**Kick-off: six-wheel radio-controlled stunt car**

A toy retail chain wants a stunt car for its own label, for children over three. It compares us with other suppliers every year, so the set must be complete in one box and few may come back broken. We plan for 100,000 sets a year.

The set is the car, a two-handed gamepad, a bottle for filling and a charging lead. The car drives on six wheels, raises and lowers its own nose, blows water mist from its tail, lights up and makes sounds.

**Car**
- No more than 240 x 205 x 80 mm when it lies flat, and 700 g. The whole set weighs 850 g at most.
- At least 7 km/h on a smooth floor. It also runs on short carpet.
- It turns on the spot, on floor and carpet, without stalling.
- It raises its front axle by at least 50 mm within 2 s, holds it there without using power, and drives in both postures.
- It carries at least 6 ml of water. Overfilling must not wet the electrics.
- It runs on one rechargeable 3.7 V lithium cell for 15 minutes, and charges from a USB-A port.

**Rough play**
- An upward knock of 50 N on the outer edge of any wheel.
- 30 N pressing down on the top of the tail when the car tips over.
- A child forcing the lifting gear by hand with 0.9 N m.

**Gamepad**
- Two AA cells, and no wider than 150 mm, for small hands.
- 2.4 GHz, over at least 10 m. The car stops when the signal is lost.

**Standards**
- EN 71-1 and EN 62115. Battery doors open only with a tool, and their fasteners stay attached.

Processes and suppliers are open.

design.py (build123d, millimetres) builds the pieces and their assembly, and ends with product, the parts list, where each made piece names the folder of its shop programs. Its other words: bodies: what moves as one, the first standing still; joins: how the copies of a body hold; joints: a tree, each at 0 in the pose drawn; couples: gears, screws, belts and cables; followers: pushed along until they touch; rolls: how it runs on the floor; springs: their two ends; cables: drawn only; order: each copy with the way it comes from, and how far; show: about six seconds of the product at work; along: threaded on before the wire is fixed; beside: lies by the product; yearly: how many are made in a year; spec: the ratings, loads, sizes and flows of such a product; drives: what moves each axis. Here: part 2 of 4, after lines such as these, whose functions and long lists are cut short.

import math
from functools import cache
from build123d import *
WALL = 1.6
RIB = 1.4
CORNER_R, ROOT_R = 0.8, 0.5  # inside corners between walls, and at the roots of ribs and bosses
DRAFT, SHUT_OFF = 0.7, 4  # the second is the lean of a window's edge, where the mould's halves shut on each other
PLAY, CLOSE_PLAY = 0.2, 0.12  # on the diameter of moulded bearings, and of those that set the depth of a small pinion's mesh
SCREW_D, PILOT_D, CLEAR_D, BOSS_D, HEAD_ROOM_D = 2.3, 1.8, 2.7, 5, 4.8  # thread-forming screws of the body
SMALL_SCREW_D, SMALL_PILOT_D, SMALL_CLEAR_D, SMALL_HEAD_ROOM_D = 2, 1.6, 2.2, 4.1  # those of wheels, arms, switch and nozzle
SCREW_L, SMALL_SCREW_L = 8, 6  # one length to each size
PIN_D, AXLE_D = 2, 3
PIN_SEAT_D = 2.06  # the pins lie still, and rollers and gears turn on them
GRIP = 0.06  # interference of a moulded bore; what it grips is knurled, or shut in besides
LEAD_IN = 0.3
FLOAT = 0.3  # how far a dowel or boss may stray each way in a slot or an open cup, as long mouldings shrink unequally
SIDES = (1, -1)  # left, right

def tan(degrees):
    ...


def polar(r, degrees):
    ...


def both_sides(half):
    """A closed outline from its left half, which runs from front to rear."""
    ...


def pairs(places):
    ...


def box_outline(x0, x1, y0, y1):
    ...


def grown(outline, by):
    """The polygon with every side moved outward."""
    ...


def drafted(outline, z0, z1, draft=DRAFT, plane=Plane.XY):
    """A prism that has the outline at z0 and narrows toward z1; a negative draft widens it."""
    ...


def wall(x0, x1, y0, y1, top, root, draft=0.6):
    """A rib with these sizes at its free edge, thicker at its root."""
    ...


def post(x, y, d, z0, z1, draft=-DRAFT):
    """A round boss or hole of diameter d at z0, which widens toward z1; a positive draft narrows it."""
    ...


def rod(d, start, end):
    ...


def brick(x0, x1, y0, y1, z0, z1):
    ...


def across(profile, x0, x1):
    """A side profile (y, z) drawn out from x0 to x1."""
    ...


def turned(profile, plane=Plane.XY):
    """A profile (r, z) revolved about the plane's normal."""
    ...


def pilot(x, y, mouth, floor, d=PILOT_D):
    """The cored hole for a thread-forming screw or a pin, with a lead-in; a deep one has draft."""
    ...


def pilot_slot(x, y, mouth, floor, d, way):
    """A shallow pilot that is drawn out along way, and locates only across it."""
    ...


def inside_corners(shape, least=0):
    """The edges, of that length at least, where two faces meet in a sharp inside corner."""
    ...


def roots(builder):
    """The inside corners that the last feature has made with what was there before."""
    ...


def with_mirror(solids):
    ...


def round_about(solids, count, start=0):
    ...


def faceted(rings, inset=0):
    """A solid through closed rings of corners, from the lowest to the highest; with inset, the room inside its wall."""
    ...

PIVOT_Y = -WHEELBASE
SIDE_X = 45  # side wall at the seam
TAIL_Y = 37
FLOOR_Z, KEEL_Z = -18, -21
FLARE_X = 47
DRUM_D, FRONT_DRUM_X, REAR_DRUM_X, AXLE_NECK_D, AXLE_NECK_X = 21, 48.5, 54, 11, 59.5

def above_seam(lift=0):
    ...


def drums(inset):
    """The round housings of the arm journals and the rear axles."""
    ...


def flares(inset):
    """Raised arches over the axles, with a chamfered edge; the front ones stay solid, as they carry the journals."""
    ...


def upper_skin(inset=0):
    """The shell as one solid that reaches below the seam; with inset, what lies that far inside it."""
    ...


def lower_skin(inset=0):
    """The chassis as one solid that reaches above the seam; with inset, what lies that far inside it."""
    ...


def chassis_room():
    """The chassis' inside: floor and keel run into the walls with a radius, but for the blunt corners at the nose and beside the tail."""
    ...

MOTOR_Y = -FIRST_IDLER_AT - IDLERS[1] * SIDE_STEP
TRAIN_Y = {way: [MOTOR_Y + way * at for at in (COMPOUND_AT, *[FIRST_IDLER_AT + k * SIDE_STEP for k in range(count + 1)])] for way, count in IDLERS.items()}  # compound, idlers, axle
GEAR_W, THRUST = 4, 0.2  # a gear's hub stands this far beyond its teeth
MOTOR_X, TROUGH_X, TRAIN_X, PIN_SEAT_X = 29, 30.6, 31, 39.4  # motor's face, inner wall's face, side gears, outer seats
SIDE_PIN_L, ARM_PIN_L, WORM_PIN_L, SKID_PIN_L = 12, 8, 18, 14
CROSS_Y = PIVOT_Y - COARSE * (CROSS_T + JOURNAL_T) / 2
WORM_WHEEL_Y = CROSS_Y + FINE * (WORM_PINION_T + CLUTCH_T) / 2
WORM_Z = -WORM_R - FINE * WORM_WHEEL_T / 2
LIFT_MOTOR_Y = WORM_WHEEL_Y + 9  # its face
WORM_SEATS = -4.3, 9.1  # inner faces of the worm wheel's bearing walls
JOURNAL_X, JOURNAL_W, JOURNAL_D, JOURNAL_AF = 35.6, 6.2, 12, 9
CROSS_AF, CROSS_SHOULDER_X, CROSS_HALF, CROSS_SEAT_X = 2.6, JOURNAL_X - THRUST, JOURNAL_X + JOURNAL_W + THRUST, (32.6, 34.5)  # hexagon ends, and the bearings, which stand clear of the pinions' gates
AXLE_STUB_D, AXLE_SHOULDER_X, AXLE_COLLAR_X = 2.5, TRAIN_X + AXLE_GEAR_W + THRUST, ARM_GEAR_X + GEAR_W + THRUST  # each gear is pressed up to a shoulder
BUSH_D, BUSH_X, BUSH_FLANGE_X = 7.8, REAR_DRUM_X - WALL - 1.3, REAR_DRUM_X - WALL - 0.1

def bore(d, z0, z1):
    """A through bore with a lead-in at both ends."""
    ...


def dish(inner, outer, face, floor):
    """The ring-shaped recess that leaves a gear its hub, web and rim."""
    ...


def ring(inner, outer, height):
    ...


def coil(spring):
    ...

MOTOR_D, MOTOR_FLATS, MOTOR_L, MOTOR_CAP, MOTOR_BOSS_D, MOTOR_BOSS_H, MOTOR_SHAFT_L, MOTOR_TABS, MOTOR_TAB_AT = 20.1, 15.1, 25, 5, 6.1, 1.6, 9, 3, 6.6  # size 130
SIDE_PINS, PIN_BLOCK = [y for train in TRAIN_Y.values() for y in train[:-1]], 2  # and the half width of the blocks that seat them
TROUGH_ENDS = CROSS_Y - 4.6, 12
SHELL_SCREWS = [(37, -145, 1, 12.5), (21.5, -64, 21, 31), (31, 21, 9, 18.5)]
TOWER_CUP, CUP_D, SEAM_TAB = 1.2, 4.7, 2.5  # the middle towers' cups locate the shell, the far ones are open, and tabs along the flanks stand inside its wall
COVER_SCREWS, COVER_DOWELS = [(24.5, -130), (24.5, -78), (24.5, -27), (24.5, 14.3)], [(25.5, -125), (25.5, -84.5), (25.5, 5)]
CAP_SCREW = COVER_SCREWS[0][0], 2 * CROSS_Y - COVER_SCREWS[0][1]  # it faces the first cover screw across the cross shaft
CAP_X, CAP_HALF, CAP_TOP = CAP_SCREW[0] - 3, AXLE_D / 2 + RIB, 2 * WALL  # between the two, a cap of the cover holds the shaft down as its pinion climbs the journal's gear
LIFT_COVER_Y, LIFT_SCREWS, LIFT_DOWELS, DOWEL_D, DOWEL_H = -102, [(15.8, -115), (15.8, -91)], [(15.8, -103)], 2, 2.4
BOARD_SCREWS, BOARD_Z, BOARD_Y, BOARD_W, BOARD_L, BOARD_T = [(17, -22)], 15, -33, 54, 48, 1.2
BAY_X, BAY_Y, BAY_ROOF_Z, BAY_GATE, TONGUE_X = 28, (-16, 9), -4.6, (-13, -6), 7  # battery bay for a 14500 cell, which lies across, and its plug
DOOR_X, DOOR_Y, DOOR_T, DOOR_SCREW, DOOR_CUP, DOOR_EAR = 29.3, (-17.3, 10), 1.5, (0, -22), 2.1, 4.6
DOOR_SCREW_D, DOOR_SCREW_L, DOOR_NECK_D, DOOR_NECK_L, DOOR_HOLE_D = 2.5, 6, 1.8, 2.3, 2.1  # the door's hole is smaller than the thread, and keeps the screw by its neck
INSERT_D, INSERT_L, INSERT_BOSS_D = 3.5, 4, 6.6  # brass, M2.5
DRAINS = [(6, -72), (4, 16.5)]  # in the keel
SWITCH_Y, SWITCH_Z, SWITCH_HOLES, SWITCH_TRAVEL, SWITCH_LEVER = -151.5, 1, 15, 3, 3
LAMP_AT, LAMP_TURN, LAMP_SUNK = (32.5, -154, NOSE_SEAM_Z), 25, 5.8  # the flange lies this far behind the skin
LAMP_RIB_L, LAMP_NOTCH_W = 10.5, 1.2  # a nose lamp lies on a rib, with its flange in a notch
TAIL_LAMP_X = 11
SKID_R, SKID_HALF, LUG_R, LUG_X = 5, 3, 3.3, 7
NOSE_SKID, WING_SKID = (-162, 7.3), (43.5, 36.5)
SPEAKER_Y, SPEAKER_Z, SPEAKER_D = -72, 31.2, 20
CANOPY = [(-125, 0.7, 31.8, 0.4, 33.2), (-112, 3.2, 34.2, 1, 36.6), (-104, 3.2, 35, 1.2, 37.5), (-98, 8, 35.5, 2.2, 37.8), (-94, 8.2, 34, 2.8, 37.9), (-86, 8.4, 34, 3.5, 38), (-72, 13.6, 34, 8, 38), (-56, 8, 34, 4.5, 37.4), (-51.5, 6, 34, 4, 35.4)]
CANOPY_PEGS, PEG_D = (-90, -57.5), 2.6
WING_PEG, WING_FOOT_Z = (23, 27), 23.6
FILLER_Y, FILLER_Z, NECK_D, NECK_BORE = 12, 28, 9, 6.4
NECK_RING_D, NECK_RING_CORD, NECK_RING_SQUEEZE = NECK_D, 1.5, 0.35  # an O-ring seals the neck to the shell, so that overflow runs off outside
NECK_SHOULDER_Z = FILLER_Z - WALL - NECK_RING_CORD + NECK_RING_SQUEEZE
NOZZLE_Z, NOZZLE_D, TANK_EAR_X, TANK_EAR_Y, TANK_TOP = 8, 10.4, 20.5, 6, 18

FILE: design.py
def lamp_place(side):
    """A nose lamp's axis as +z, from the point where it meets the skin."""
    return Plane((side * LAMP_AT[0], *LAMP_AT[1:]), x_dir=(*polar(1, side * LAMP_TURN), 0), z_dir=(*polar(1, side * LAMP_TURN - 90), 0)).location


def under_lamp(side):
    """Where a nose lamp meets the skin, with z up and y inward along its axis."""
    return lamp_place(side) * Rot(-90, 0, 0)


def seat(d, y, x0, x1, z=0):
    return rod(d, (x0, y, z), (x1, y, z))


def split_seat(d, y, x0, x1):
    """A bore that two pieces each hold half of, with a lead-in along the joint."""
    r = d / 2
    return seat(d, y, x0, x1).fuse(across([(y + way * reach, z) for way in SIDES for reach, z in ((r - 0.5, -way * (0.5 + LEAD_IN)), (r + LEAD_IN, 0), (r - 0.5, way * (0.5 + LEAD_IN)))], x0, x1) & brick(x0, x1, y - d, y + d, -0.6, 0.6))


def seam_seats(run_out=2):
    """What shell and chassis each hold half of: journals, rear axle bushes and lamps; they reach that far beyond the skin."""
    lamps = [post(0, 0, 5.1, run_out, -LAMP_SUNK, 0).moved(lamp_place(1)), rod(3.1, (TAIL_LAMP_X, TAIL_Y - 3, 0), (TAIL_LAMP_X, TAIL_Y + run_out, 0))]
    return with_mirror([split_seat(JOURNAL_D + PLAY, PIVOT_Y, 42, FRONT_DRUM_X + run_out), seat(BUSH_D + PLAY / 2, 0, REAR_DRUM_X - 2 * WALL, AXLE_NECK_X + run_out), *lamps])


def trough_seats():
    """What the chassis and the left gear cover each hold half of."""
    pins = [split_seat(PIN_SEAT_D, y, MOTOR_X - 0.2, MOTOR_X + SIDE_PIN_L + 0.2) for y in SIDE_PINS]
    axles = [*[split_seat(AXLE_STUB_D + PLAY, y, MOTOR_X - 0.6, TROUGH_X + 1) for y in (0, PIVOT_Y)], split_seat(AXLE_D + PLAY, 0, TRAIN_X + GEAR_W, SIDE_X - 2)]
    return [*pins, *axles, split_seat(AXLE_D + CLOSE_PLAY, CROSS_Y, CAP_X - 0.6, JOURNAL_X), split_seat(MOTOR_BOSS_D + 0.1, MOTOR_Y, MOTOR_X - 0.6, TROUGH_X + 1)]


def worm_pin_seat():
    return split_seat(PIN_SEAT_D, WORM_WHEEL_Y, (sum(WORM_SEATS) - WORM_PIN_L) / 2 - 0.2, (sum(WORM_SEATS) + WORM_PIN_L) / 2 + 0.2)


def motor_saddle(root):
    """Two ribs that cradle a drive motor's can."""
    half = MOTOR_FLATS / 2 + 1
    ribs = [wall(x - 0.6, x + 0.6, MOTOR_Y - half, MOTOR_Y + half, 0, root) for x in (12, 23)]
    can = seat(MOTOR_D + 0.06, MOTOR_Y, 0, MOTOR_X) & brick(0, MOTOR_X, MOTOR_Y - half + 0.95, MOTOR_Y + half - 0.95, -12, 12)
    return [piece for rib in ribs for piece in (rib - can).solids()]


def drum_grooves():
    """Flutes along the rear drums, on the faces that look up and down."""
    groove = brick(FLARE_X + 0.8, REAR_DRUM_X + 1, -0.5, 0.5, DRUM_D / 2 - 0.4, DRUM_D)
    return with_mirror([groove.rotate(Axis.X, half + angle) for half in (0, 180) for angle in (-56, -28, 0, 28, 56)])


def rounded_bay(outline, roof, mouth, grow, draft):
    """A pocket that opens downward, with all its corners rounded; with grow, what lies that far outside it."""
    with BuildPart() as bay:
        add(drafted(grown(outline, grow), roof + grow, mouth, -draft))
        fillet([edge for edge in bay.edges() if edge.center().Z > mouth + 1], CORNER_R + grow)
    return bay.solid()


@cache
def bay_room(inset=0):
    return rounded_bay(box_outline(-BAY_X, BAY_X, *BAY_Y), BAY_ROOF_Z, KEEL_Z - 2, inset, DRAFT)


def bay_gates():
    """The ways for the battery's lead and for the door's tongue."""
    return [wall(*BAY_GATE, BAY_Y[0] - 3, BAY_Y[0] + 0.5, KEEL_Z + 6, 0, SHUT_OFF), wall(-TONGUE_X, TONGUE_X, BAY_Y[1] - 0.5, BAY_Y[1] + 4.2, KEEL_Z + WALL - 0.2, 0, SHUT_OFF)]


def door_recess(grow, top):
    """The door's bed with its ear, and the room for the cup round its screw."""
    x, y = DOOR_SCREW
    return [brick(-DOOR_X - grow, DOOR_X + grow, DOOR_Y[0] - grow, DOOR_Y[1] + grow, KEEL_Z - 1, top), brick(x - DOOR_EAR - grow, x + DOOR_EAR + grow, y - DOOR_EAR - grow, DOOR_Y[0], KEEL_Z - 1, top),
            post(x, y, 7.2 + 2 * grow, top + DOOR_CUP, KEEL_Z)]


def insert_hole(x, y, mouth):
    return [post(x, y, INSERT_D, mouth - 0.1, mouth + INSERT_L, 0), post(x, y, DOOR_SCREW_D + 0.3, mouth, mouth + INSERT_L + 1.5, 0)]


def dowel(x, y):
    return turned([(0, -0.5), (DOWEL_D / 2, -0.5), (DOWEL_D / 2, DOWEL_H - 0.6), (DOWEL_D / 2 - LEAD_IN, DOWEL_H), (0, DOWEL_H)]).translate((x, y, 0))


def locating_cups(x, y, top):
    """The insides of a pair of cups, which take the bosses of the other half: one is round, and one a slot that points at it."""
    return [pilot(x, y, top + TOWER_CUP, top, CUP_D), pilot_slot(-x, y, top + TOWER_CUP, top, CUP_D, (1, 0, 0))]


def skid_notch():
    return seat(2 * SKID_R + 1, NOSE_SKID[0], -SKID_HALF - 0.3, SKID_HALF + 0.3, NOSE_SKID[1])


def mist_outlet():
    """The nozzle reaches through the tail here, so that no mist stays in the body."""
    return rod(NOZZLE_D + 2 * PLAY, (0, TAIL_Y - 4, NOZZLE_Z), (0, TAIL_Y + 2, NOZZLE_Z))


def mist_slot():
    """The shell's outlet is open downward, where a tongue of the chassis shuts it."""
    return [mist_outlet(), wall(-NOZZLE_D / 2 - PLAY - 0.02, NOZZLE_D / 2 + PLAY + 0.02, TAIL_Y - 3.9, TAIL_Y + 1.9, NOZZLE_Z, -1, 1)]


def tower_room(x, y, top, grow=0):
    return post(x, y, HEAD_ROOM_D + 2 * grow, top - WALL + grow * 1.3, KEEL_Z - 2, -0.6)


def cup(x, y, top):
    return post(x, y, HEAD_ROOM_D + 2.4, top - 0.5, top + TOWER_CUP, 1)


def make_chassis():
    low, (front, rear), half = KEEL_Z - 1, TROUGH_ENDS, MOTOR_FLATS / 2 + 0.2
    lift_rear, lift_half, door_top = LIFT_MOTOR_Y + MOTOR_L, MOTOR_D / 2 + 0.2, KEEL_Z + DOOR_T
    inside = lower_skin(WALL / 2) + [post(x, y, 12, -2, top + 1) for x, y, top, _ in pairs(SHELL_SCREWS)] + [post(x, y, 8, -2, BOARD_Z + 1) for x, y in pairs(BOARD_SCREWS)]
    towers = [tower_room(x, y, top, 1.2) for x, y, top, _ in SHELL_SCREWS]
    with BuildPart() as frame:  # the long walls and the towers, whose roots are rounded
        left = [wall(MOTOR_X + 0.1, TROUGH_X - 0.1, front, rear, 0, low), wall(lift_half, lift_half + 1.3, LIFT_MOTOR_Y - 1.5, lift_rear + 1.5, 0, low), *towers[:-1]]
        left += [wall(JOURNAL_X - 0.2, JOURNAL_X + RIB, y0, y1, 0, low) for y0, y1 in ((TRAIN_Y[1][1] - 1.3, 4), (TRAIN_Y[-1][-2] + 1.3, TRAIN_Y[-1][1] - 1.3))]  # they keep the idlers in line
        left += [wall(0, MOTOR_X + 0.5, MOTOR_Y + way * half, MOTOR_Y + way * (half + 1.3), 0, low) for way in SIDES]
        left += [post(x, y, BOSS_D - 0.4, top, low) for places, top in ((COVER_SCREWS[1:] + LIFT_SCREWS, 0), (BOARD_SCREWS, BOARD_Z)) for x, y in places] + [post(SWITCH_HOLES / 2, SWITCH_Y, 4.2, SWITCH_Z, low)]
        add(with_mirror(left))
        add(inside, mode=Mode.INTERSECT)
    with BuildPart() as ribs:
        left = [wall(MOTOR_X + 0.5, 46, rear - RIB, rear - 0.1, 0, low), towers[-1], post(*COVER_SCREWS[0], BOSS_D - 0.4, 0, low), *motor_saddle(low)]
        left += [wall(x0, x1, y - PIN_BLOCK, y + PIN_BLOCK, 0, low) for y in SIDE_PINS for x0, x1 in ((MOTOR_X - 1.3, MOTOR_X + 0.5), (PIN_SEAT_X, 46))]
        left += [wall(*CROSS_SEAT_X, CROSS_Y - 3.5, CROSS_Y + 3.5, 0, low), wall(MOTOR_X + 0.5, CROSS_SEAT_X[0] + 0.5, CROSS_Y - 0.6, CROSS_Y + 0.6, -2.5, low)]
        left += [post(*CAP_SCREW, BOSS_D - 0.4, 0, low), wall(CAP_SCREW[0] - 0.5, CAP_SCREW[0] + 0.5, CAP_SCREW[1] + 1.5, COVER_SCREWS[0][1] - 1.5, -2.5, low)]  # a web under the shaft ties the cap's two bosses
        left += [wall(CROSS_HALF + 0.3, 46, CROSS_Y - 1.7, CROSS_Y + 1.7, 0, low)]  # it keeps the cross pinion on its shaft, and sets the shaft's end play
        left += [wall(MOTOR_X - MOTOR_L - 1.5, MOTOR_X - MOTOR_L - 0.2, MOTOR_Y + way * 4, MOTOR_Y + way * (half + 0.5), 0, low) for way in SIDES]
        left += [wall(3.8, lift_half + 0.5, lift_rear + 0.15, lift_rear + 1.4, WORM_Z - 2, low)]
        left += [wall(x + 1.5, MOTOR_X + 0.5, y - 0.5, y + 0.5, -1, low) for x, y in COVER_SCREWS[:-1]] + [wall(lift_half + 0.5, x - 1.5, y - 0.5, y + 0.5, -1, low) for x, y in LIFT_SCREWS]
        left += [wall(x - 1.3, MOTOR_X + 0.5, y - 1.2, y + 1.2, 0, low) for x, y in COVER_DOWELS] + [wall(lift_half + 0.5, x + 1.3, y - 1.2, y + 1.2, 0, low) for x, y in LIFT_DOWELS]
        left += [wall(-0.6, 0.6, 0, LAMP_RIB_L, -0.4, low).moved(under_lamp(1))]  # it ends under the lamp's legs
        add(with_mirror(left))
        add([wall(x, x + way * RIB, WORM_WHEEL_Y - 4, LIFT_MOTOR_Y - 0.7, 0, low) for x, way in zip(WORM_SEATS, (-1, 1))])
        add([wall(x + way * 0.7, x + way * 3.6, WORM_WHEEL_Y - PIN_BLOCK, WORM_WHEEL_Y + PIN_BLOCK, 0, low) for x, way in zip(WORM_SEATS, (-1, 1))])  # end stops of the pin
        add([wall(-lift_half - 0.5, lift_half + 0.5, LIFT_MOTOR_Y - 1.4, LIFT_MOTOR_Y - 0.1, WORM_Z, low), wall(WORM_SEATS[0] - 1, -lift_half - 0.5, LIFT_MOTOR_Y - 1.45, LIFT_MOTOR_Y - 0.2, 0, low)])
        add([wall(-lift_half - 0.5, lift_half + 0.5, LIFT_MOTOR_Y + at, LIFT_MOTOR_Y + at + 1.2, WORM_Z - MOTOR_FLATS / 2, low) for at in (4, 16)])
        add([bay_room(RIB), *door_recess(RIB, door_top + 1.2), post(*DOOR_SCREW, INSERT_BOSS_D, door_top + DOOR_CUP + INSERT_L + 2.7, low)])
        add(inside, mode=Mode.INTERSECT)
    with BuildPart() as chassis:
        add(lower_skin())
        add(drums(0) + flares(0))
        add(above_seam(), mode=Mode.SUBTRACT)
        add([chassis_room(), *drums(WALL), *flares(WALL)], mode=Mode.SUBTRACT)
        add(frame.part)
        fillet(roots(chassis), ROOT_R)
        add([ribs.part, (wall(-NOZZLE_D / 2, NOZZLE_D / 2, TAIL_Y - 1.45, TAIL_Y - 0.3, 4.3, -0.5) - mist_outlet()).solid()])
        add([dowel(x, y) for x, y in pairs(COVER_DOWELS + LIFT_DOWELS)] + [cup(x, y, top) for x, y, top, _ in pairs(SHELL_SCREWS)])
        add(with_mirror([drafted(box_outline(COVER_X + 0.1, SIDE_X - WALL - 0.05, y - PIN_BLOCK + 0.1, y + PIN_BLOCK - 0.1), -0.5, SEAM_TAB, 4) for y in TRAIN_Y[-1][:-1]]))
        add(seam_seats() + with_mirror(trough_seats()) + drum_grooves(), mode=Mode.SUBTRACT)
        add([worm_pin_seat(), rod(MOTOR_BOSS_D + 0.1, (0, LIFT_MOTOR_Y - 3, WORM_Z), (0, LIFT_MOTOR_Y + 1, WORM_Z))], mode=Mode.SUBTRACT)
        notch = wall(-2, 2, LAMP_SUNK - 0.05, LAMP_SUNK - 0.05 + LAMP_NOTCH_W, -3, 1)  # for a lamp's flange
        add([notch.moved(under_lamp(side)) for side in SIDES], mode=Mode.SUBTRACT)
        add([pilot(x, y, 0, FLOOR_Z + 2.5 + 2.5 * (y < PIVOT_Y)) for x, y in pairs(COVER_SCREWS + LIFT_SCREWS)] + [pilot(x, y, SWITCH_Z, SWITCH_Z - SMALL_SCREW_L - 0.3, SMALL_PILOT_D) for x, y in pairs([(SWITCH_HOLES / 2, SWITCH_Y)])], mode=Mode.SUBTRACT)
        add([pilot(x, y, 0, -SCREW_L) for x, y in pairs([CAP_SCREW])], mode=Mode.SUBTRACT)
        add([pilot(x, y, BOARD_Z, 0) for x, y in pairs(BOARD_SCREWS)] + [post(x, y, 2, low, KEEL_Z + 5, 0) for x, y in pairs(DRAINS)], mode=Mode.SUBTRACT)
        add([hole for x, y, top, _ in pairs(SHELL_SCREWS) for hole in (tower_room(x, y, top), post(x, y, CLEAR_D, top - 3, top + 1, 0))], mode=Mode.SUBTRACT)
        add(locating_cups(*SHELL_SCREWS[1][:3]) + [pilot(x, y, top + TOWER_CUP, top, CUP_D + 2 * FLOAT) for x, y, top, _ in pairs(SHELL_SCREWS[::2])], mode=Mode.SUBTRACT)
        add([bay_room(), *door_recess(0.15, door_top)], mode=Mode.SUBTRACT)
        partition = CELL_Y - CELL_D / 2 - 0.3
        add(wall(-14, 22, partition - 1.1, partition, CELL_Z - 2, BAY_ROOF_Z + 0.5))  # it keeps the cell in its lane, so that the door has nothing to find its way round
        add(wall(CELL_X + CELL_L + 0.5, BAY_X + 0.7, CELL_Y + 3, CELL_Y + 4.1, CELL_Z - 2, BAY_ROOF_Z + 0.5))  # its end stop, beside its leads
        add([*insert_hole(*DOOR_SCREW, door_top + DOOR_CUP), *bay_gates()], mode=Mode.SUBTRACT)
        add([drafted(box_outline(-5, 5, SWITCH_Y - 2.3, SWITCH_Y + 2.3), -1, -12, -1), skid_notch()], mode=Mode.SUBTRACT)
        chevrons = [[(x, -154 + x / 4), (x + 1.2, -154 + x / 4), (x + 7.2, -129), (x + 6, -129)] for x in (13, 18.5, 24)]  # grooves under the nose
        add(with_mirror([(drafted(outline, -2, -20, -1) - lower_skin(0.4)).solids().sort_by(SortBy.VOLUME)[-1] for outline in chevrons]), mode=Mode.SUBTRACT)
    return chassis.part


COVER_PROFILE = [(TROUGH_ENDS[1], 0), (11.6, 7), (6.5, 12.3), (-103, 12.3), (-111, 15.1), (-126, 15.1), (-134.5, 9), (-140.2, 7), (TROUGH_ENDS[0], 0)]
COVER_X, COVER_OPEN_Y, HOOD_END_X = 42, -106, 10  # outer wall, where it gives way to the journal, inner end of the motor's hood


def cover_body(inset):
    """A gear cover's hood as one solid; with inset, what lies that far inside it."""
    front = [(y - 3 * bool(inset), z) for y, z in (*COVER_PROFILE[-2:], (TROUGH_ENDS[0], -6))]  # open toward the nose
    profile = grown([(TROUGH_ENDS[1], -6), *COVER_PROFILE[:-2], *front], -inset)
    with BuildPart() as body:
        add(across(profile, 20, 50))
        add(drafted(grown(box_outline(MOTOR_X + 0.1, COVER_X, -150, 20), -inset), -0.5 * bool(inset), 16), mode=Mode.INTERSECT)
        inner, *_, outer = body.faces().sort_by(Axis.X)
        fillet([edge for edge in inner.edges() + outer.edges() if edge.center().Z > 1 and edge.center().Y > COVER_PROFILE[-2][0]], CORNER_R + RIB - inset)  # along the roof
    return body.solid()


def motor_hood(inset):
    half = MOTOR_FLATS / 2 + 0.35 + RIB - inset
    with BuildPart() as hood:
        add(drafted(box_outline(HOOD_END_X - 2, MOTOR_X + 0.3 + 2 * (not inset), MOTOR_Y - half, MOTOR_Y + half), -0.5 * bool(inset), MOTOR_D / 2 + 0.7 + RIB - inset))
        fillet(hood.edges().filter_by(Axis.X).group_by(Axis.Z)[-1], CORNER_R + RIB - inset)
    return hood.solid()


def cover_windows():
    """Where a gear cover gives way to the journal and to the motor's end."""
    return [drafted(outline, 0, 20, -SHUT_OFF) for outline in (box_outline(COVER_X - RIB - 0.2, 60, -160, COVER_OPEN_Y), box_outline(0, HOOD_END_X, MOTOR_Y - 15, MOTOR_Y + 15))]


def gear_cover(side):
    with BuildPart() as cover:
        add([cover_body(0), motor_hood(0)])
        add([cover_body(RIB), motor_hood(RIB), *cover_windows()], mode=Mode.SUBTRACT)
        fillet(inside_corners(cover.part).filter_by_position(Axis.X, 0, TRAIN_X), ROOT_R)
        add([wall(PIN_SEAT_X, COVER_X - 0.6, y - PIN_BLOCK, y + PIN_BLOCK, 0, 11) for y in SIDE_PINS] + [wall(JOURNAL_X - 0.2, JOURNAL_X + RIB, -4, 4, 0, 11), *motor_saddle(MOTOR_D / 2 + 1.2)])
        add(wall(*CROSS_SEAT_X, CROSS_Y - 3.5, CROSS_Y + 3.5, 0, 12) & cover_body(RIB / 2) & above_seam())
        add(wall(17, 18.2, MOTOR_Y - 7, MOTOR_Y - 3, BOARD_Z, MOTOR_D / 2 + 1.5))  # the board rests on it
        for (x, y), (_, peg) in zip(COVER_SCREWS, (COVER_DOWELS[0], COVER_DOWELS[1], COVER_SCREWS[2], COVER_DOWELS[2])):
            add(brick(x - 3, MOTOR_X + 0.6, min(y, peg) - 3, max(y, peg) + 3, 0, WALL))  # a lug for the screw, and for the dowel beside it
        (x, y), root = CAP_SCREW, MOTOR_X + 0.6
        add(drafted([(CAP_X, COVER_SCREWS[0][1]), (CAP_X, y - 3), (x + 1.5, y - 3), (root, TROUGH_ENDS[0] + 0.3), (root, COVER_SCREWS[0][1])], 0, WALL, 0))  # the first lug runs on over the cross shaft
        add(drafted(box_outline(CAP_X, root, CROSS_Y - CAP_HALF, CROSS_Y + CAP_HALF), WALL, CAP_TOP))
        fillet(inside_corners(cover.part, 3).filter_by_position(Axis.Z, WALL - 0.1, WALL + 0.1), CORNER_R)
        add(trough_seats() + [post(x, y, CLEAR_D, -1, 3, 0) for x, y in (*COVER_SCREWS, CAP_SCREW)], mode=Mode.SUBTRACT)
        add([pilot(*COVER_DOWELS[1], 0, 3, DOWEL_D + PLAY / 2), *[pilot_slot(x, y, 0, 3, DOWEL_D + PLAY / 2, (0, 1, 0)) for x, y in COVER_DOWELS[::2]]], mode=Mode.SUBTRACT)  # only the middle dowel sets it lengthwise
        if side < 0:
            mirror(about=Plane.YZ, mode=Mode.REPLACE)
    return cover.part


def make_left_gear_cover():
    return gear_cover(1)


def make_right_gear_cover():
    return gear_cover(-1)


def worm_hood(inset):
    y, front = WORM_WHEEL_Y, 3 * bool(inset)
    profile = grown([(y - 4 - front, -6), (y - 4 - front, 0), (y - 4 - front + 11.3 * tan(SHUT_OFF), 11.3), (y + 5, 11.3), (y + 11.1, 5), (y + 11.3, 0), (y + 11.3, -6)], -inset)
    return (across(profile, -12, 14) & drafted(grown(box_outline(WORM_SEATS[0] - RIB, WORM_SEATS[1] + RIB, y - 20, y + 20), -inset), -0.5 * bool(inset), 13)).solid()


def make_lift_cover():
    with BuildPart() as cover:
        with BuildSketch():
            with Locations((0, LIFT_COVER_Y)):
                RectangleRounded(40, 33, 3)
        extrude(amount=WALL)
        add(worm_hood(0))
        add(worm_hood(RIB), mode=Mode.SUBTRACT)
        add([wall(-6, 6, LIFT_MOTOR_Y + at, LIFT_MOTOR_Y + at + 1.2, WORM_Z + MOTOR_FLATS / 2, 0.5) for at in (4, 16)])  # they hold the motor down
        fillet(inside_corners(cover.part, 3), ROOT_R)
        add([worm_pin_seat(), *[post(x, y, CLEAR_D, -1, 3, 0) for x, y in pairs(LIFT_SCREWS)], *[pilot(x, y, 0, 3, DOWEL_D + PLAY / 2) for x, y in pairs(LIFT_DOWELS)]], mode=Mode.SUBTRACT)
    return cover.part


def make_battery_door():
    top = KEEL_Z + DOOR_T
    with BuildPart() as door:
        with BuildSketch(Plane.XY.offset(KEEL_Z)):
            with Locations((0, sum(DOOR_Y) / 2)):
                RectangleRounded(2 * DOOR_X, DOOR_Y[1] - DOOR_Y[0], 1.5)
            with Locations((DOOR_SCREW[0], DOOR_SCREW[1] + DOOR_EAR)):
                RectangleRounded(2 * DOOR_EAR, 4 * DOOR_EAR, 1.5)
        extrude(amount=DOOR_T)
        add(brick(0.3 - TONGUE_X, TONGUE_X - 0.3, DOOR_Y[1] - 1.2, DOOR_Y[1] + 2.4, top, top + 1.2))  # tongue
        add(post(*DOOR_SCREW, 7.2, top + DOOR_CUP, top - 0.5))
        add([post(*DOOR_SCREW, HEAD_ROOM_D, KEEL_Z + DOOR_CUP, KEEL_Z - 1), post(*DOOR_SCREW, DOOR_HOLE_D, KEEL_Z, top + 4, 0)], mode=Mode.SUBTRACT)
        add([brick(-7, 7, y, y + 1.2, KEEL_Z - 1, KEEL_Z + 0.4) for y in (-13, -10, -7)], mode=Mode.SUBTRACT)
    return door.part


def make_switch_slider():
    with BuildPart() as slider:  # origin: the switch's face
        add([drafted(box_outline(-3.1, 3.1, -2, 2), -2.4, -10.6, 0.9), brick(-3.4, 3.4, -2.9, 2.9, -2.6, -1.4)])
        add([brick(x - 0.35, x + 0.35, -3, 3, -11, -10.2) for x in (-1.6, 0, 1.6)], mode=Mode.SUBTRACT)
        add(brick(GRIP / 2 - SWITCH_LEVER / 2, SWITCH_LEVER / 2 - GRIP / 2, GRIP / 2 - 1, 1 - GRIP / 2, -8.8, 0), mode=Mode.SUBTRACT)
    return slider.part


def skid_lugs(y, z, root):
    """Two ears for a skid roller, drawn from its axis toward y = root."""
    ear = [seat(2 * LUG_R, y, SKID_HALF + 0.3, LUG_X, z), across([(y, z - LUG_R + 0.1), (root, z - LUG_R + 0.1), (root, z + LUG_R - 0.1), (y, z + LUG_R - 0.1)], SKID_HALF + 0.3, LUG_X)]
    lean = faceted([[(x, v, z + h) for x, v in grown(box_outline(SKID_HALF + 0.35, LUG_X - 0.05, y - 20, y + 20), -abs(h) * tan(2))] for h in (-5, 0, 5)])
    return with_mirror([(ear[0].fuse(ear[1]) & lean).solid()])


def skid_pin_hole(y, z, reach=LUG_X + 0.5):
    return seat(PIN_D + PLAY, y, -reach, reach, z)


def make_skid_roller():
    with BuildPart() as roller:
        Cylinder(SKID_R, 2 * SKID_HALF)
        fillet(roller.edges().filter_by(GeomType.CIRCLE), 1)
        add([dish(2, 3.5, way * (SKID_HALF + 0.1), way * 0.8) for way in SIDES] + [bore(PIN_D - GRIP, -SKID_HALF, SKID_HALF)], mode=Mode.SUBTRACT)
    return roller.part


def canopy_body(rows, land=0):
    """A ridge through these sections; with a land, its foot has an upright edge."""
    return Solid.make_loft([Wire.make_polygon(both_sides([(foot, y, low), *[(foot - 0.03, y, low + land)] * bool(land), (ridge, y, high)])) for y, foot, low, ridge, high in rows], ruled=True)


def spine(inset):
    """The barrel behind the roof piece."""
    rows = [(-51, 7, 34.6), (-45, 7.5, 36.4), (-36, 7.5, 36.9), (-28, 7, 36), (-23, 6.5, 32.4)]
    return canopy_body([(y + inset * (-37 - y) / 14, half + 1.8 - inset * 1.2, 30.5 - inset, half - 2.5 - inset / 2, top - inset) for y, half, top in rows])


def nose_notch(inset):
    y, z = NOSE_SKID
    return drafted(box_outline(-SKID_HALF - 0.35 - inset, SKID_HALF + 0.35 + inset, y - 9, y + SKID_R + 0.4 + inset), z - 12, 24, -1.5)


def filler_pad(inset):
    return post(0, FILLER_Y, 17 - 2 * inset, FILLER_Z - inset, 20.5 - 2 * inset, -8)


@cache
def shell_room(inset):
    with BuildPart() as room:
        add(upper_skin(inset))
        add(nose_notch(inset), mode=Mode.SUBTRACT)
        add([spine(inset), filler_pad(inset), *drums(inset), *flares(inset)])
    return room.part


def side_details():
    """Raised blocks along the flanks, and studs on the rear deck."""
    blocks = [drafted(box_outline(41.5, x, y0, y1), 0, top, 1.5) for x, y0, y1, top in ((45.5, -96, -45, 15), (45.9, -88, -70, 19), (45.9, -62, -52, 18.5), (44.6, -92, -43.5, 20.5))]
    studs = [post(11.5, -9, 7.5, 31.9, 29.3, -12), post(11.5, -9, 3, 32.6, 31, -8)]
    return with_mirror(blocks + studs)

def make_shell():
    top = 45
    with BuildPart() as bosses:
        add([post(x, y, BOSS_D - 0.4, z, top) for x, y, z, _ in pairs(SHELL_SCREWS)] + [post(x, y, BOSS_D - 0.4, TANK_TOP, top) for x, y in pairs([(TANK_EAR_X, TANK_EAR_Y)])])
        add([post(x, y, 5.2, WING_FOOT_Z - 5.5, top) for x, y in pairs([WING_PEG])] + [post(0, y, 5, 29, top) for y in CANOPY_PEGS])
        r = SPEAKER_D / 2
        add(turned([(r - 1.5, top), (r - 1.5, SPEAKER_Z), (r + 0.1, SPEAKER_Z), (r + 0.15, SPEAKER_Z - 1.6), (r + 1.1, SPEAKER_Z - 1.6), (r + 1.3, top)]).translate((0, SPEAKER_Y, 0)))
        add(upper_skin(WALL / 2), mode=Mode.INTERSECT)
    with BuildPart() as shell:
        add(upper_skin())
        add(nose_notch(0), mode=Mode.SUBTRACT)
        add([spine(0), filler_pad(0), *drums(0), *flares(0)])
        add(side_details() + skid_lugs(*NOSE_SKID, NOSE_SKID[0] + 5.5) + with_mirror([brick(SKID_HALF + 0.6, LUG_X - 0.3, NOSE_SKID[0] + 0.8, NOSE_SKID[0] + 4, 2, 5)]) + [post(x, y, 7, WING_FOOT_Z, 19.5, -10) for x, y in pairs([WING_PEG])])
        add(above_seam(), mode=Mode.INTERSECT)
        add(shell_room(WALL), mode=Mode.SUBTRACT)
        add(bosses.part)
        fillet([edge for edge in roots(shell) if edge.length < SPEAKER_D and all(math.dist((edge.center().X, edge.center().Y), (x, y)) > 4 for x, y, _, _ in pairs(SHELL_SCREWS))], ROOT_R)  # the screws' bosses stand in creases instead
        add(seam_seats() + drum_grooves(), mode=Mode.SUBTRACT)
        add([pilot(x, y, z, floor) for x, y, z, floor in pairs(SHELL_SCREWS)] + [pilot(x, y, TANK_TOP, TANK_TOP + 7.5) for x, y in pairs([(TANK_EAR_X, TANK_EAR_Y)])], mode=Mode.SUBTRACT)
        add([post(x, y, PEG_D + PLAY / 2, 15, top, 0) for x, y in [*pairs([WING_PEG]), *[(0, y) for y in CANOPY_PEGS]]] + [post(0, FILLER_Y, NECK_D + 0.4, 20, top, 0)], mode=Mode.SUBTRACT)
        add([post(x, SPEAKER_Y + y, 3, 28, top, 0) for x, y in [(0, 0), *[polar(5, 60 * k) for k in range(6)]]], mode=Mode.SUBTRACT)  # sound holes
        add(canopy_body([(y + 0.2 * ((k == len(CANOPY) - 1) - (k == 0)), foot + 0.15, low - 0.06 * (k == 0), foot + 0.5, 42) for k, (y, foot, low, _, _) in enumerate(CANOPY)]), mode=Mode.SUBTRACT)  # the roof piece's bed
        add([(brick(x - 0.35, x + 0.35, -49, -25, 33, 40) - spine(0.4)).solid() for x in (-3, 3)], mode=Mode.SUBTRACT)
        add([skid_pin_hole(*NOSE_SKID), *mist_slot()], mode=Mode.SUBTRACT)
    return shell.part


def canopy_room(inset):
    return canopy_body([(y + inset * ((k == 0) - (k == 3)) * 0.4, foot + 1 - inset * 1.6, low - 1, ridge - inset / 2, high - inset) for k, (y, foot, low, ridge, high) in enumerate(CANOPY[4:8])])


def make_roof_piece():
    crater = [(0, 35), (8.3, 35), (7.2, 39.3), (6.6, 39.8), (5.9, 39.5), (2.4, 38.1), (1.8, 38.7), (0, 38.7)]
    with BuildPart() as roof:
        add(canopy_body(CANOPY, 1))
        add(turned(crater).translate((0, SPEAKER_Y, 0)))
        add(canopy_room(RIB), mode=Mode.SUBTRACT)
        add([post(0, y, PEG_D, 29, 37, 0) for y in CANOPY_PEGS])
        chamfer(roof.edges().group_by(Axis.Z)[0], 0.3)
        add([slot.translate((0, SPEAKER_Y, 0)) for slot in round_about([brick(2.9, 5.5, -0.6, 0.6, 35, 41)], 6, 30)], mode=Mode.SUBTRACT)
    return roof.part


# The wing in sections: x, y and z of its leading and of its trailing edge, and half its thickness, which bears 30 N at a tip
WING = [(0, 27.5, 36.2, 41.5, 36.4, 1.2), (8, 25.5, 34.6, 41.5, 35.6, 1.3), (23, 22, 30.6, 34.5, 32, 1.8), (37, 28, 36, 37.5, 38, 1.2), (42, 33.5, 38.3, 38, 39.2, 1)]


def wing_rows():
    return [(-row[0], *row[1:]) for row in WING[:0:-1]] + WING


def make_wing():
    x, y = WING_PEG
    sections = [[(at, y0, z0), (at, y0 + 0.4, z0 + t), (at, y1 - 0.6, z1 + t), (at, y1, z1), (at, y1 - 0.6, z1 - t), (at, y0 + 0.4, z0 - t)] for at, y0, z0, y1, z1, t in wing_rows()]
    with BuildPart() as wing:
        add(Solid.make_loft([Wire.make_polygon(section) for section in sections], ruled=True))
        add(with_mirror([wall(x - 1.6, x + 1.6, y - 3, y + 3.6, WING_FOOT_Z, 31.2, 2), post(x, y, PEG_D, WING_FOOT_Z - 5, WING_FOOT_Z + 1, 0)]))
        chamfer(wing.edges().group_by(Axis.Z)[0], 0.3)
        add(skid_lugs(*WING_SKID, WING_SKID[0] - 3.5))
        add([brick(-SKID_HALF - 0.3, SKID_HALF + 0.3, WING_SKID[0] - SKID_R - 0.5, 50, 30, 42), skid_pin_hole(*WING_SKID)], mode=Mode.SUBTRACT)
    return wing.part


# ---------------------------------------------------------------- Mist unit, in the car's frame

TANK_X, TANK_Y, TANK_FLOOR_Z, DIRECTOR_H = 16.4, (-4, 22), 4, 0.4
WICK_D, DISC_D, DISC_T, SEAL_D, SEAL_T, SEAL_SQUEEZE = 5, 16, 0.7, 18.4, 3, 0.3
DISC_Y = TANK_Y[1] + SEAL_T / 2  # middle of the atomiser disc
NOZZLE_Y, NOZZLE_SCREW_X, NOZZLE_END_Y = TANK_Y[1] + SEAL_T, 12.8, TAIL_Y - 0.6
WICK_SPRING_Y = TANK_Y[0] + RIB + 1
WICK_SPRING = {"wire": 0.3, "outer": 4.8, "active_coils": 6, "fitted_length": 7, "free_length": 10}
WICK_Y = WICK_SPRING_Y + WICK_SPRING["fitted_length"]


def rearward(x, y):
    """A plane at the nozzle's height whose normal points to the tail."""
    return Plane((x, y, NOZZLE_Z), x_dir=(1, 0, 0), z_dir=(0, 1, 0))


def tank_slab(inset, z0, z1, draft=1):
    with BuildPart() as slab:
        add(drafted(grown(box_outline(-TANK_X, TANK_X, *TANK_Y), -inset), z0, z1, draft))
        fillet([edge for edge in slab.edges() if abs(edge.center().Z - (z0 + z1) / 2) < 0.01], max(2.2 - inset, 0.4))
    return slab.part


def make_tank():
    r, wick, floor = SEAL_D / 2, WICK_D / 2 + 0.15, TANK_FLOOR_Z + RIB
    room = tank_slab(RIB, TANK_TOP + 0.5, floor)
    with BuildPart() as tank:
        add(tank_slab(0, TANK_TOP, TANK_FLOOR_Z))
        add(turned([(0, -RIB), (r + 1.3, -RIB), (r + 1.2, SEAL_T), (0, SEAL_T)], rearward(0, TANK_Y[1])))
        add([turned([(0, -6), (2.1, -6), (2.1, SEAL_T), (0, SEAL_T)], rearward(x, TANK_Y[1])) for x in (-NOZZLE_SCREW_X, NOZZLE_SCREW_X)])
        add([room.fillet(RIB / 2, room.edges().group_by(Axis.Z)[0]), brick(-TANK_X, TANK_X, 0, TANK_Y[1] + 0.1, TANK_TOP, TANK_TOP + 2), drafted(box_outline(-12, 12, 19, TANK_Y[1] - RIB + 0.1), TANK_FLOOR_Z, -4, -1.5)], mode=Mode.SUBTRACT)
        add([wall(x - 2.3, x + 2.3, TANK_Y[1] - 4, TANK_Y[1] - 1, NOZZLE_Z + 2.4, floor - 0.5) for x in (-NOZZLE_SCREW_X, NOZZLE_SCREW_X)])
        add([wall(x, x * 1.36, WICK_SPRING_Y - 1.5, 10, NOZZLE_Z + 2, floor - 0.5) for x in (-wick, wick)] + [wall(-wick - 0.3, wick + 0.3, WICK_SPRING_Y - 1.6, WICK_SPRING_Y - 0.05, NOZZLE_Z + 2.8, floor - 0.5)])
        fillet(roots(tank), ROOT_R)
        add(with_mirror([post(TANK_EAR_X, TANK_EAR_Y, 6, TANK_TOP - WALL, TANK_TOP, 0), brick(TANK_X - 0.6, TANK_EAR_X, TANK_EAR_Y - 3, TANK_EAR_Y + 3, TANK_TOP - WALL, TANK_TOP)]))
        fillet(roots(tank), CORNER_R)
        add(turned([(0, -3), (wick - 0.1, -3), (wick - 0.1, 0), (r, 0), (r + 0.03, SEAL_T + 1), (0, SEAL_T + 1)], rearward(0, TANK_Y[1])), mode=Mode.SUBTRACT)
        add([rod(SMALL_PILOT_D, (x, TANK_Y[1] - 2.4, NOZZLE_Z), (x, NOZZLE_Y + 1, NOZZLE_Z)) for x in (-NOZZLE_SCREW_X, NOZZLE_SCREW_X)] + [post(x, y, CLEAR_D, TANK_TOP - 3, TANK_TOP + 1, 0) for x, y in pairs([(TANK_EAR_X, TANK_EAR_Y)])], mode=Mode.SUBTRACT)
        add(brick(-1.2, 1.2, TANK_Y[1] + 0.6, NOZZLE_Y + 1, NOZZLE_Z - r - 3, NOZZLE_Z - r + 1), mode=Mode.SUBTRACT)  # the disc's leads
    return tank.part


def make_tank_lid(welded=True):
    top, shoulder = TANK_TOP + RIB, NECK_SHOULDER_Z
    with BuildPart() as lid:
        add(tank_slab(0, TANK_TOP, top))
        add(tank_slab(RIB + 0.1 * (not welded), TANK_TOP + 0.5, TANK_TOP - 1.2))  # the tongue locates it for welding
        if not welded:  # an energy director of 90 degrees runs round the joint face, and melts into the seam and the gap round the tongue
            add(tank_slab(RIB / 2 - DIRECTOR_H, TANK_TOP, TANK_TOP - DIRECTOR_H + 0.05, 45) - tank_slab(RIB / 2 + DIRECTOR_H, TANK_TOP, TANK_TOP - DIRECTOR_H, -45))
        add(tank_slab(RIB + 1.1, TANK_TOP - 2, TANK_TOP), mode=Mode.SUBTRACT)
        add([post(0, FILLER_Y, NECK_D, FILLER_Z - 0.1, shoulder - 0.5, 0), post(0, FILLER_Y, NECK_D + 3.6, shoulder, top - 0.5), wall(-0.6, 0.6, WICK_SPRING_Y + 1, 6.5, NOZZLE_Z + WICK_D / 2 + 0.2, TANK_TOP + 0.5)])
        add([pilot(0, FILLER_Y, FILLER_Z - 0.1, TANK_TOP, NECK_BORE), post(0, FILLER_Y, NECK_D + 0.6, shoulder - RIB, TANK_TOP - 0.1)], mode=Mode.SUBTRACT)
    return lid.part


def make_neck_ring():
    with BuildPart() as seal:
        Torus((NECK_RING_D + NECK_RING_CORD) / 2, NECK_RING_CORD / 2)
    return seal.part


def make_disc_seal():
    r, half, lip = SEAL_D / 2 - 0.15, SEAL_T / 2 + SEAL_SQUEEZE, DISC_D / 2 - 1.2
    with BuildPart() as seal:
        add(turned([(lip, -half), (r - 0.4, -half), (r, 0.4 - half), (r, half - 0.4), (r - 0.4, half), (lip, half), (lip, DISC_T / 2), (DISC_D / 2, DISC_T / 2), (DISC_D / 2, -DISC_T / 2), (lip, -DISC_T / 2)]))
        add(brick(-1.1, 1.1, DISC_D / 2 - 0.3, r + 1, 0.05 - DISC_T / 2, half + 1), mode=Mode.SUBTRACT)  # the leads leave at the rim, outside both lips
    return seal.part


def make_nozzle():
    end = NOZZLE_END_Y - NOZZLE_Y
    with BuildPart() as nozzle:
        with BuildSketch():
            Circle(SEAL_D / 2 + 1.2)
            SlotCenterToCenter(2 * NOZZLE_SCREW_X, 5.6)
        extrude(amount=WALL)
        add(post(0, 0, NOZZLE_D, end, 0.5, -1))
        add([turned([(0, -1), (2.5, -1), (2.5, 0.8), (3.9, 2.2), (4.05, end + 1), (0, end + 1)]), *[post(x, 0, SMALL_CLEAR_D, -1, 3, 0) for x in (-NOZZLE_SCREW_X, NOZZLE_SCREW_X)]], mode=Mode.SUBTRACT)
    return nozzle.part


def make_filler_plug():
    r = NECK_BORE / 2 + 0.2  # squeezed into the neck
    with BuildPart() as plug:
        with BuildSketch():
            Circle(8)
            with Locations((0, 9)):
                RectangleRounded(9, 10, 1.5)
        extrude(amount=1.6)
        chamfer(plug.edges().group_by(Axis.Z)[-1], 0.4)
        add(turned([(r - 1.3, 0.1), (r, 0.1), (r, -4.2), (r - 0.6, -5), (r - 1.2, -5)]))
        add(post(0, 0, 0.6, -1, 2, 0), mode=Mode.SUBTRACT)  # air follows the mist in here, while surface tension holds 45 mm of water back
    return plug.part


# ---------------------------------------------------------------- Main board and bought parts

# Sockets on the main board, from its middle
SOCKETS = {"right motor": (-20, -20), "nose lamps": (-10.7, -20), "lift motor": (0, -20), "speaker": (9.3, -20), "left motor": (20, -20), "tail lamps": (-9, 19.5), "mist": (9, 19.5),
           "battery": (-10.7, -12.9), "switch": (-10.7, -5.8)}
# Each kind of lead has a series or pin count of its own, so that none fits a socket where it would do harm; three-pin plugs leave their middle pin empty
PLUG_OF = {"right motor": "Lead plug", "nose lamps": "Lamp plug", "lift motor": "Lead plug", "speaker": "Speaker plug", "left motor": "Lead plug", "tail lamps": "Lamp plug", "mist": "Mist plug",
           "battery": "Power plug", "switch": "Switch plug"}
PLUGS = {"Lead plug": (2, 5.9, 4.5, 8), "Mist plug": (4, 7.9, 4.5, 8),  # between the two wires, width, depth and height with the plug: JST PH,
         "Power plug": (2.5, 7.4, 5.75, 9.8), "Switch plug": (5, 9.9, 5.75, 9.8),  # JST XH,
         "Lamp plug": (1.5, 4.5, 3.5, 5.6), "Speaker plug": (1.25, 4.25, 3.2, 5.5)}  # JST ZH and Molex PicoBlade
AERIAL_PAD, BOARD_HOLE_D = (-24.8, 1.9), 2.7
CELL_D, CELL_L = 14.2, 52.5  # size 14500 with its protection circuit
CELL_X, CELL_Y, CELL_Z = 0.5 - BAY_X, BAY_Y[1] - CELL_D / 2 - 0.1, KEEL_Z + DOOR_T + CELL_D / 2
BATTERY_PLUG_AT = 6, BAY_Y[0] + 4.4, KEEL_Z + DOOR_T


def make_main_board():
    with BuildPart() as board:
        with BuildSketch():
            RectangleRounded(BOARD_W, BOARD_L, 2)
            with Locations(*[(x, y - BOARD_Y) for x, y in pairs(BOARD_SCREWS)]):
                Circle(BOARD_HOLE_D / 2, mode=Mode.SUBTRACT)
        extrude(amount=BOARD_T)
    return board.part


def mated_plug(kind):
    _, width, depth, height = PLUGS[kind]
    with BuildPart() as plug:
        Box(width, depth, height - 2, align=(Align.CENTER, Align.CENTER, Align.MIN))
        Box(width - 1.1, depth - 1.3, height, align=(Align.CENTER, Align.CENTER, Align.MIN))
        add(brick(-0.6, 0.6, depth / 2 - 0.55, depth, 1.5, height), mode=Mode.SUBTRACT)
    return plug.part


def make_motor():
    with BuildPart() as motor:
        for less, z0, z1 in ((0, 0, MOTOR_CAP - MOTOR_L), (1, MOTOR_CAP - MOTOR_L, -MOTOR_L)):  # can and end cap
            with BuildSketch(Plane.XY.offset(z0)):
                Circle((MOTOR_D - less) / 2)
                Rectangle(MOTOR_D + 1, MOTOR_FLATS - less, mode=Mode.INTERSECT)
            extrude(amount=z1 - z0)
        fillet(motor.faces().sort_by(Axis.Z)[-1].edges(), 0.9)
        add(post(0, 0, MOTOR_BOSS_D, MOTOR_BOSS_H, -MOTOR_L - 1.5, 0))
        add([brick(x - 0.2, x + 0.2, -1, 1, -MOTOR_L - MOTOR_TABS, -MOTOR_L) for x in (-MOTOR_TAB_AT, MOTOR_TAB_AT)])
        add(post(0, 0, PIN_D + 0.04, 3, -2.6, 0), mode=Mode.SUBTRACT)
    return motor.part


def make_motor_shaft():
    with BuildPart() as shaft:
        add(post(0, 0, PIN_D, -2.5, MOTOR_SHAFT_L, 0))
        chamfer(shaft.edges().group_by(Axis.Z)[-1], 0.2)
    return shaft.part


def tapping_screw(d, length):
    with BuildPart() as screw:
        add(turned([(0, -length), (0.1 * d, -length), (d / 2, 0.8 * d - length), (d / 2, 0), (0.95 * d, 0), (0.95 * d, 0.48 * d), (0.63 * d, 0.83 * d), (0, 0.83 * d)]))
        add(round_about([across([(-0.55 * d, d), (0.55 * d, d), (0.15 * d, 0.25 * d), (-0.15 * d, 0.25 * d)], -0.1 * d, 0.1 * d)], 4)[:2], mode=Mode.SUBTRACT)
    return screw.part


def make_door_screw():
    r, neck = DOOR_SCREW_D / 2, DOOR_NECK_D / 2
    with BuildPart() as screw:
        add(turned([(0, -DOOR_SCREW_L), (r - 0.3, -DOOR_SCREW_L), (r, 0.3 - DOOR_SCREW_L), (r, -DOOR_NECK_L), (neck, -DOOR_NECK_L), (neck, 0), (2.25, 0), (2.25, 1.1), (1.5, 1.9), (0, 1.9)]))
        add(round_about([across([(-1.3, 2.3), (1.3, 2.3), (0.35, 0.6), (-0.35, 0.6)], -0.25, 0.25)], 4)[:2], mode=Mode.SUBTRACT)
    return screw.part


def make_door_insert():
    with BuildPart() as insert:
        add(ring(DOOR_SCREW_D, INSERT_D, INSERT_L).translate((0, 0, -INSERT_L)))
    return insert.part


def lamp(d, height):
    with BuildPart() as led:
        add([post(0, 0, d + 0.8, 0, 1, 0), post(0, 0, d, 1, height - d / 2, 0), brick(-1.5, 1.5, -0.25, 0.25, -4, 0)])
        add(Solid.make_sphere(d / 2, Plane.XY.offset(height - d / 2), angle1=0))
    return led.part


def make_speaker():
    r = SPEAKER_D / 2
    with BuildPart() as speaker:
        add(turned([(0, -4), (5, -4), (5, -2.5), (7.7, -2.5), (8.1, -1), (r, -1), (r, 0), (r - 1.6, 0), (r - 1.6, -0.4), (3.6, -1.2), (0, -0.5)]))
        add(brick(-1.9, 1.9, -7, -5.3, -3.1, -2.5))  # terminals
    return speaker.part


def make_switch_body():
    with BuildPart() as switch:  # the lever points to -z
        with BuildSketch():
            SlotCenterToCenter(SWITCH_HOLES, 4.6)
            with Locations((-SWITCH_HOLES / 2, 0), (SWITCH_HOLES / 2, 0)):
                Circle(SMALL_CLEAR_D / 2, mode=Mode.SUBTRACT)
        extrude(amount=0.5)
        add([brick(-5.3, 5.3, -2.8, 2.8, 0, 5), *[brick(x - 0.2, x + 0.2, -0.8, 0.8, 5, 8) for x in (-3, 0, 3)]])
        half = (SWITCH_LEVER + SWITCH_TRAVEL) / 2
        add(brick(-half, half, -1.05, 1.05, -1, 2), mode=Mode.SUBTRACT)
    return switch.part


def make_switch_lever():
    with BuildPart() as lever:
        add(brick(-SWITCH_LEVER / 2, SWITCH_LEVER / 2, -1, 1, -5.5, 1.95))
    return lever.part


def make_cell():
    with BuildPart() as cell:
        add(post(0, 0, CELL_D, 0, CELL_L, 0))
        fillet(cell.edges().filter_by(GeomType.CIRCLE), 0.8)
    return cell.part


def make_battery_plug():
    with BuildPart() as plug:  # JST SM, two pins at 2.5, both halves latched together
        add([brick(-6, 6, -4, 4, 0, 6), brick(-11, 11, -2.8, 2.8, 0.8, 5.2), brick(-7, 3, -1.8, 1.8, 6, 7.6)])
    return plug.part


def make_atomiser_disc():
    with BuildPart() as disc:
        Cylinder(DISC_D / 2, DISC_T)
    return disc.part


def make_wick():
    with BuildPart() as wick:
        add(post(0, 0, WICK_D, 0, DISC_Y - DISC_T / 2 - WICK_Y, 0))
    return wick.part


def make_wick_spring():
    return coil(WICK_SPRING)


# ---------------------------------------------------------------- Gamepad: x to the right, y toward the aerial, z out of its face, origin at the lamp

PAD_WALL, PAD_BACK_Z, INLAY = 2.1, -31, 0.95
PAD_SEAM = [(-60, -50), (-44, -32), (-30, -20), (-15, -10), (60, -10)]  # y, z
# Round its right half: a point of the outline, of the flat face and of the flat back, how high the front's wall rises, how deep the back's drops, and how far the handle swells
PAD_ROWS = [((0, 38.5), (0, 32), (0, 31), 7, 14, 0), ((12, 38.5), (11, 32), (10, 31), 7, 14, 0), ((22, 39), (21, 32.5), (20, 31.5), 7, 15, 0), ((31, 41.5), (30, 34.4), (29, 34), 6, 18, 0),
            ((43, 38), (40, 33.5), (39, 32), 6, 19, 0), ((52, 27.5), (48.3, 26), (45, 23), 7, 18, 0), ((56.5, 14), (50.6, 16), (44, 13), 7, 12, 0), ((61, -4), (49, 7), (41, 3), 8, 11, 0),
            ((64.5, -22), (46.5, 1), (39.5, -3), 11, 12, 0), ((63.5, -37), (44, -3), (38, -6.5), 16, 10, 2), ((55.5, -43.5), (41, -6), (36.5, -9.5), 19, 9, 4), ((45.5, -38), (37.5, -8.5), (35, -11.5), 15, 9, 2),
            ((38, -26), (33, -11), (32.5, -13.5), 10, 11, 0), ((31, -19), (26, -14), (28, -14.8), 7, 15, 0), ((18, -18.6), (16, -15), (17, -14.8), 7, 15, 0), ((0, -18.6), (0, -14.5), (0, -14.8), 7, 15, 0)]
STICK_AT, ARM_KEY_AT, ARM_KEY_D, MODE_KEYS, MODE_KEY_D, PAD_SWITCH_Y = (34, 18), (16.5, -4.3), 12.8, [(7.5, 24), (-7.5, 24), (0, 12)], 7.8, -9.5
GRIP_PLAN = [(48.8, 4), (52.5, -14), (56, -31), (57.5, -49), (72, -49), (72, 26), (56.5, 15.5)]
SURROUND_GATE = 24, 6  # under each surround; a hole in the front takes its scar
AERIAL_Z, AERIAL_D, AERIAL_END_Y = PAD_SEAM[-1][1], 8.4, 44
PAD_BOARD_Z, PAD_BOARD, KEY_Z, ROCKER_ARM = -10.2, [(40, 33), (49.5, 24), (49.5, 0), (32, -12.5)], -4, 7.4
PAD_SCREWS = [(19, 28, PAD_BOARD_Z, PAD_BOARD_Z + BOARD_T), (42, 3, PAD_BOARD_Z, PAD_BOARD_Z + BOARD_T), (52, -26, -19, -19)]  # x, y, top of the back's tower, foot of the front's boss
AA_D, AA_L, AA_Y, AA_BAY_X, AA_ROOF_Z, CONTACT_T = 14.3, 50.3, (-4.9, 9.9), 28.3, -14.85, 0.4  # IEC LR6
AA_Z, AA_MID, PAD_DOOR_SCREW = PAD_BACK_Z + DOOR_T + AA_D / 2, sum(AA_Y) / 2, (0, 22.3)
AA_BAY, PAD_DOOR = box_outline(-AA_BAY_X, AA_BAY_X, -12.3, 17.3), (-29.5, 29.5, -13.3, 27)
KEY_FLANGE_Z, PAD_SOCKET, PAD_AERIAL_Y = -2.2, (36, 12), 29  # the cells' leads plug in under the board
PLUNGER_D, PLUNGER_FOOT, KEY_TRAVEL, KEY_H = 3.5, 2, 1.3, KEY_Z - PAD_BOARD_Z - BOARD_T  # of a long-travel key switch
DOME_R, TRUNNION_D, TRUNNION_END = 8, 2.4, 10.4  # a stick rocks about its dome's centre, and the dome's rim presses a switch
STICK_TILT = round(math.degrees(math.asin(KEY_TRAVEL / DOME_R)) - 0.05, 1)
PAD_SWITCH_TRAVEL, PAD_SLIDER = 2, (4.4, 3.9, 1.1)  # its ribbed cap: length, width and height over the face
STICKS = [Location((side * STICK_AT[0], STICK_AT[1], 0), (0, 0, 45 - 45 * side)) for side in SIDES]  # the right one steers, the left one drives
KEY_PLACES = [*[stick * Pos(way * ROCKER_ARM, 0, 0) * Rot(0, 0, 90) for stick in STICKS for way in SIDES], *[Pos(x, y, 0) for x, y in pairs([ARM_KEY_AT]) + MODE_KEYS]]


def pad_seam_z(y):
    (y0, z0), (y1, z1) = next(span for span in zip(PAD_SEAM, PAD_SEAM[1:]) if y <= span[1][0])
    return z0 + (z1 - z0) * (y - y0) / (y1 - y0)


@cache
def pad_skin(way, inset=0):
    """The front (1) or back (-1) as one solid that reaches past the seam; with inset, what lies that far inside it."""
    ribs, rims = [], both_sides([row[0] for row in PAD_ROWS])
    for k, (rim, face, back, rise, drop, swell) in enumerate(PAD_ROWS):
        edge, flat = Vector(*rim, pad_seam_z(rim[1]) - way * 2), Vector(*face, 0) if way > 0 else Vector(*back, PAD_BACK_Z)
        run, along = Vector(flat.X - edge.X, flat.Y - edge.Y), Vector(rims[k + 1]) - Vector(rims[k - 1])
        poles = [edge, edge + run.normalized() * 0.6 + (0, 0, 2 + rise if way > 0 else -2 - drop), flat - run * 0.5 - (0, 0, swell * (way < 0)), flat]
        inward, down = along.cross(Vector(0, 0, 1)).normalized() * inset, Vector(0, 0, -way * inset)
        ribs.append([pole + inward * a + down * b for pole, (a, b) in zip(poles, ((1, 0), (1, 0.5), (0.5, 1), (0.2, 1)))])
    ribs += [[Vector(-p.X, p.Y, p.Z) for p in rib] for rib in ribs[-2:0:-1]]
    rings = [[sum((pole * math.comb(3, n) * t ** n * (1 - t) ** (3 - n) for n, pole in enumerate(rib)), Vector()) for rib in ribs] for t in (k / 8 for k in range(9))]  # on Bezier curves from rim to flat
    rings.insert(0, [Vector(p.X, p.Y, -60 if way > 0 else 20) for p in rings[0]])
    wires = [Wire([Edge.make_spline(ring, periodic=True, parameters=list(range(len(ring) + 1)))]) for ring in rings]
    return Solid(Shell([Face(wires[0]), *Shell.make_loft(wires[:2], ruled=True).faces(), *Shell.make_loft(wires[1:]).faces(), Face(wires[-1])])).fix()


def before_pad_seam(lift=0):
    return across([*[(y, z + lift) for y, z in PAD_SEAM], (60, 40), (-60, 40)], -90, 90)


def round_hull(circles, grow, z0, z1):
    """A plate whose outline runs round the circles (x, y, r), which are listed anticlockwise."""
    normals = [math.degrees(math.atan2(b[1] - a[1], b[0] - a[0]) - math.acos((a[2] - b[2]) / math.dist(a[:2], b[:2]))) for a, b in zip(circles, circles[1:] + circles[:1])]
    on = lambda k, angle: Vector(*circles[k % len(circles)][:2], z0) + polar(circles[k % len(circles)][2] + grow, angle)
    edges = [edge for k, (a, b) in enumerate(zip(normals[-1:] + normals, normals)) for edge in (Edge.make_three_point_arc(on(k, a), on(k, a + (b - a) % 360 / 2), on(k, b)), Edge.make_line(on(k, b), on(k + 1, b)))]
    return Solid.extrude(Face(Wire(edges)), (0, 0, z1 - z0))


def surround_plate(grow, z0, z1):
    return round_hull([(*STICK_AT, 14.8), (ARM_KEY_AT[0] + 0.3, ARM_KEY_AT[1] + 0.6, 10.4)], grow, z0, z1)


def grip_ribs(way, inner):
    """Wedges that lie across the right handle, for the ribs of its front (1) or back (-1)."""
    wedge = lambda y: [(inner - y / 5, y - 1.2), (70, y - 1.5), (70, y + 4.2), (inner - y / 5, y + 1.8)]
    return [drafted(wedge(y), -way * 45 - 20, way * 25 - 20, 0.55) for y in (3, -5.5, -14, -22, -29.5)]


def aerial_seat(run_out=0):
    return rod(AERIAL_D + PLAY / 2, (0, 34, AERIAL_Z), (0, 42 + run_out, AERIAL_Z))
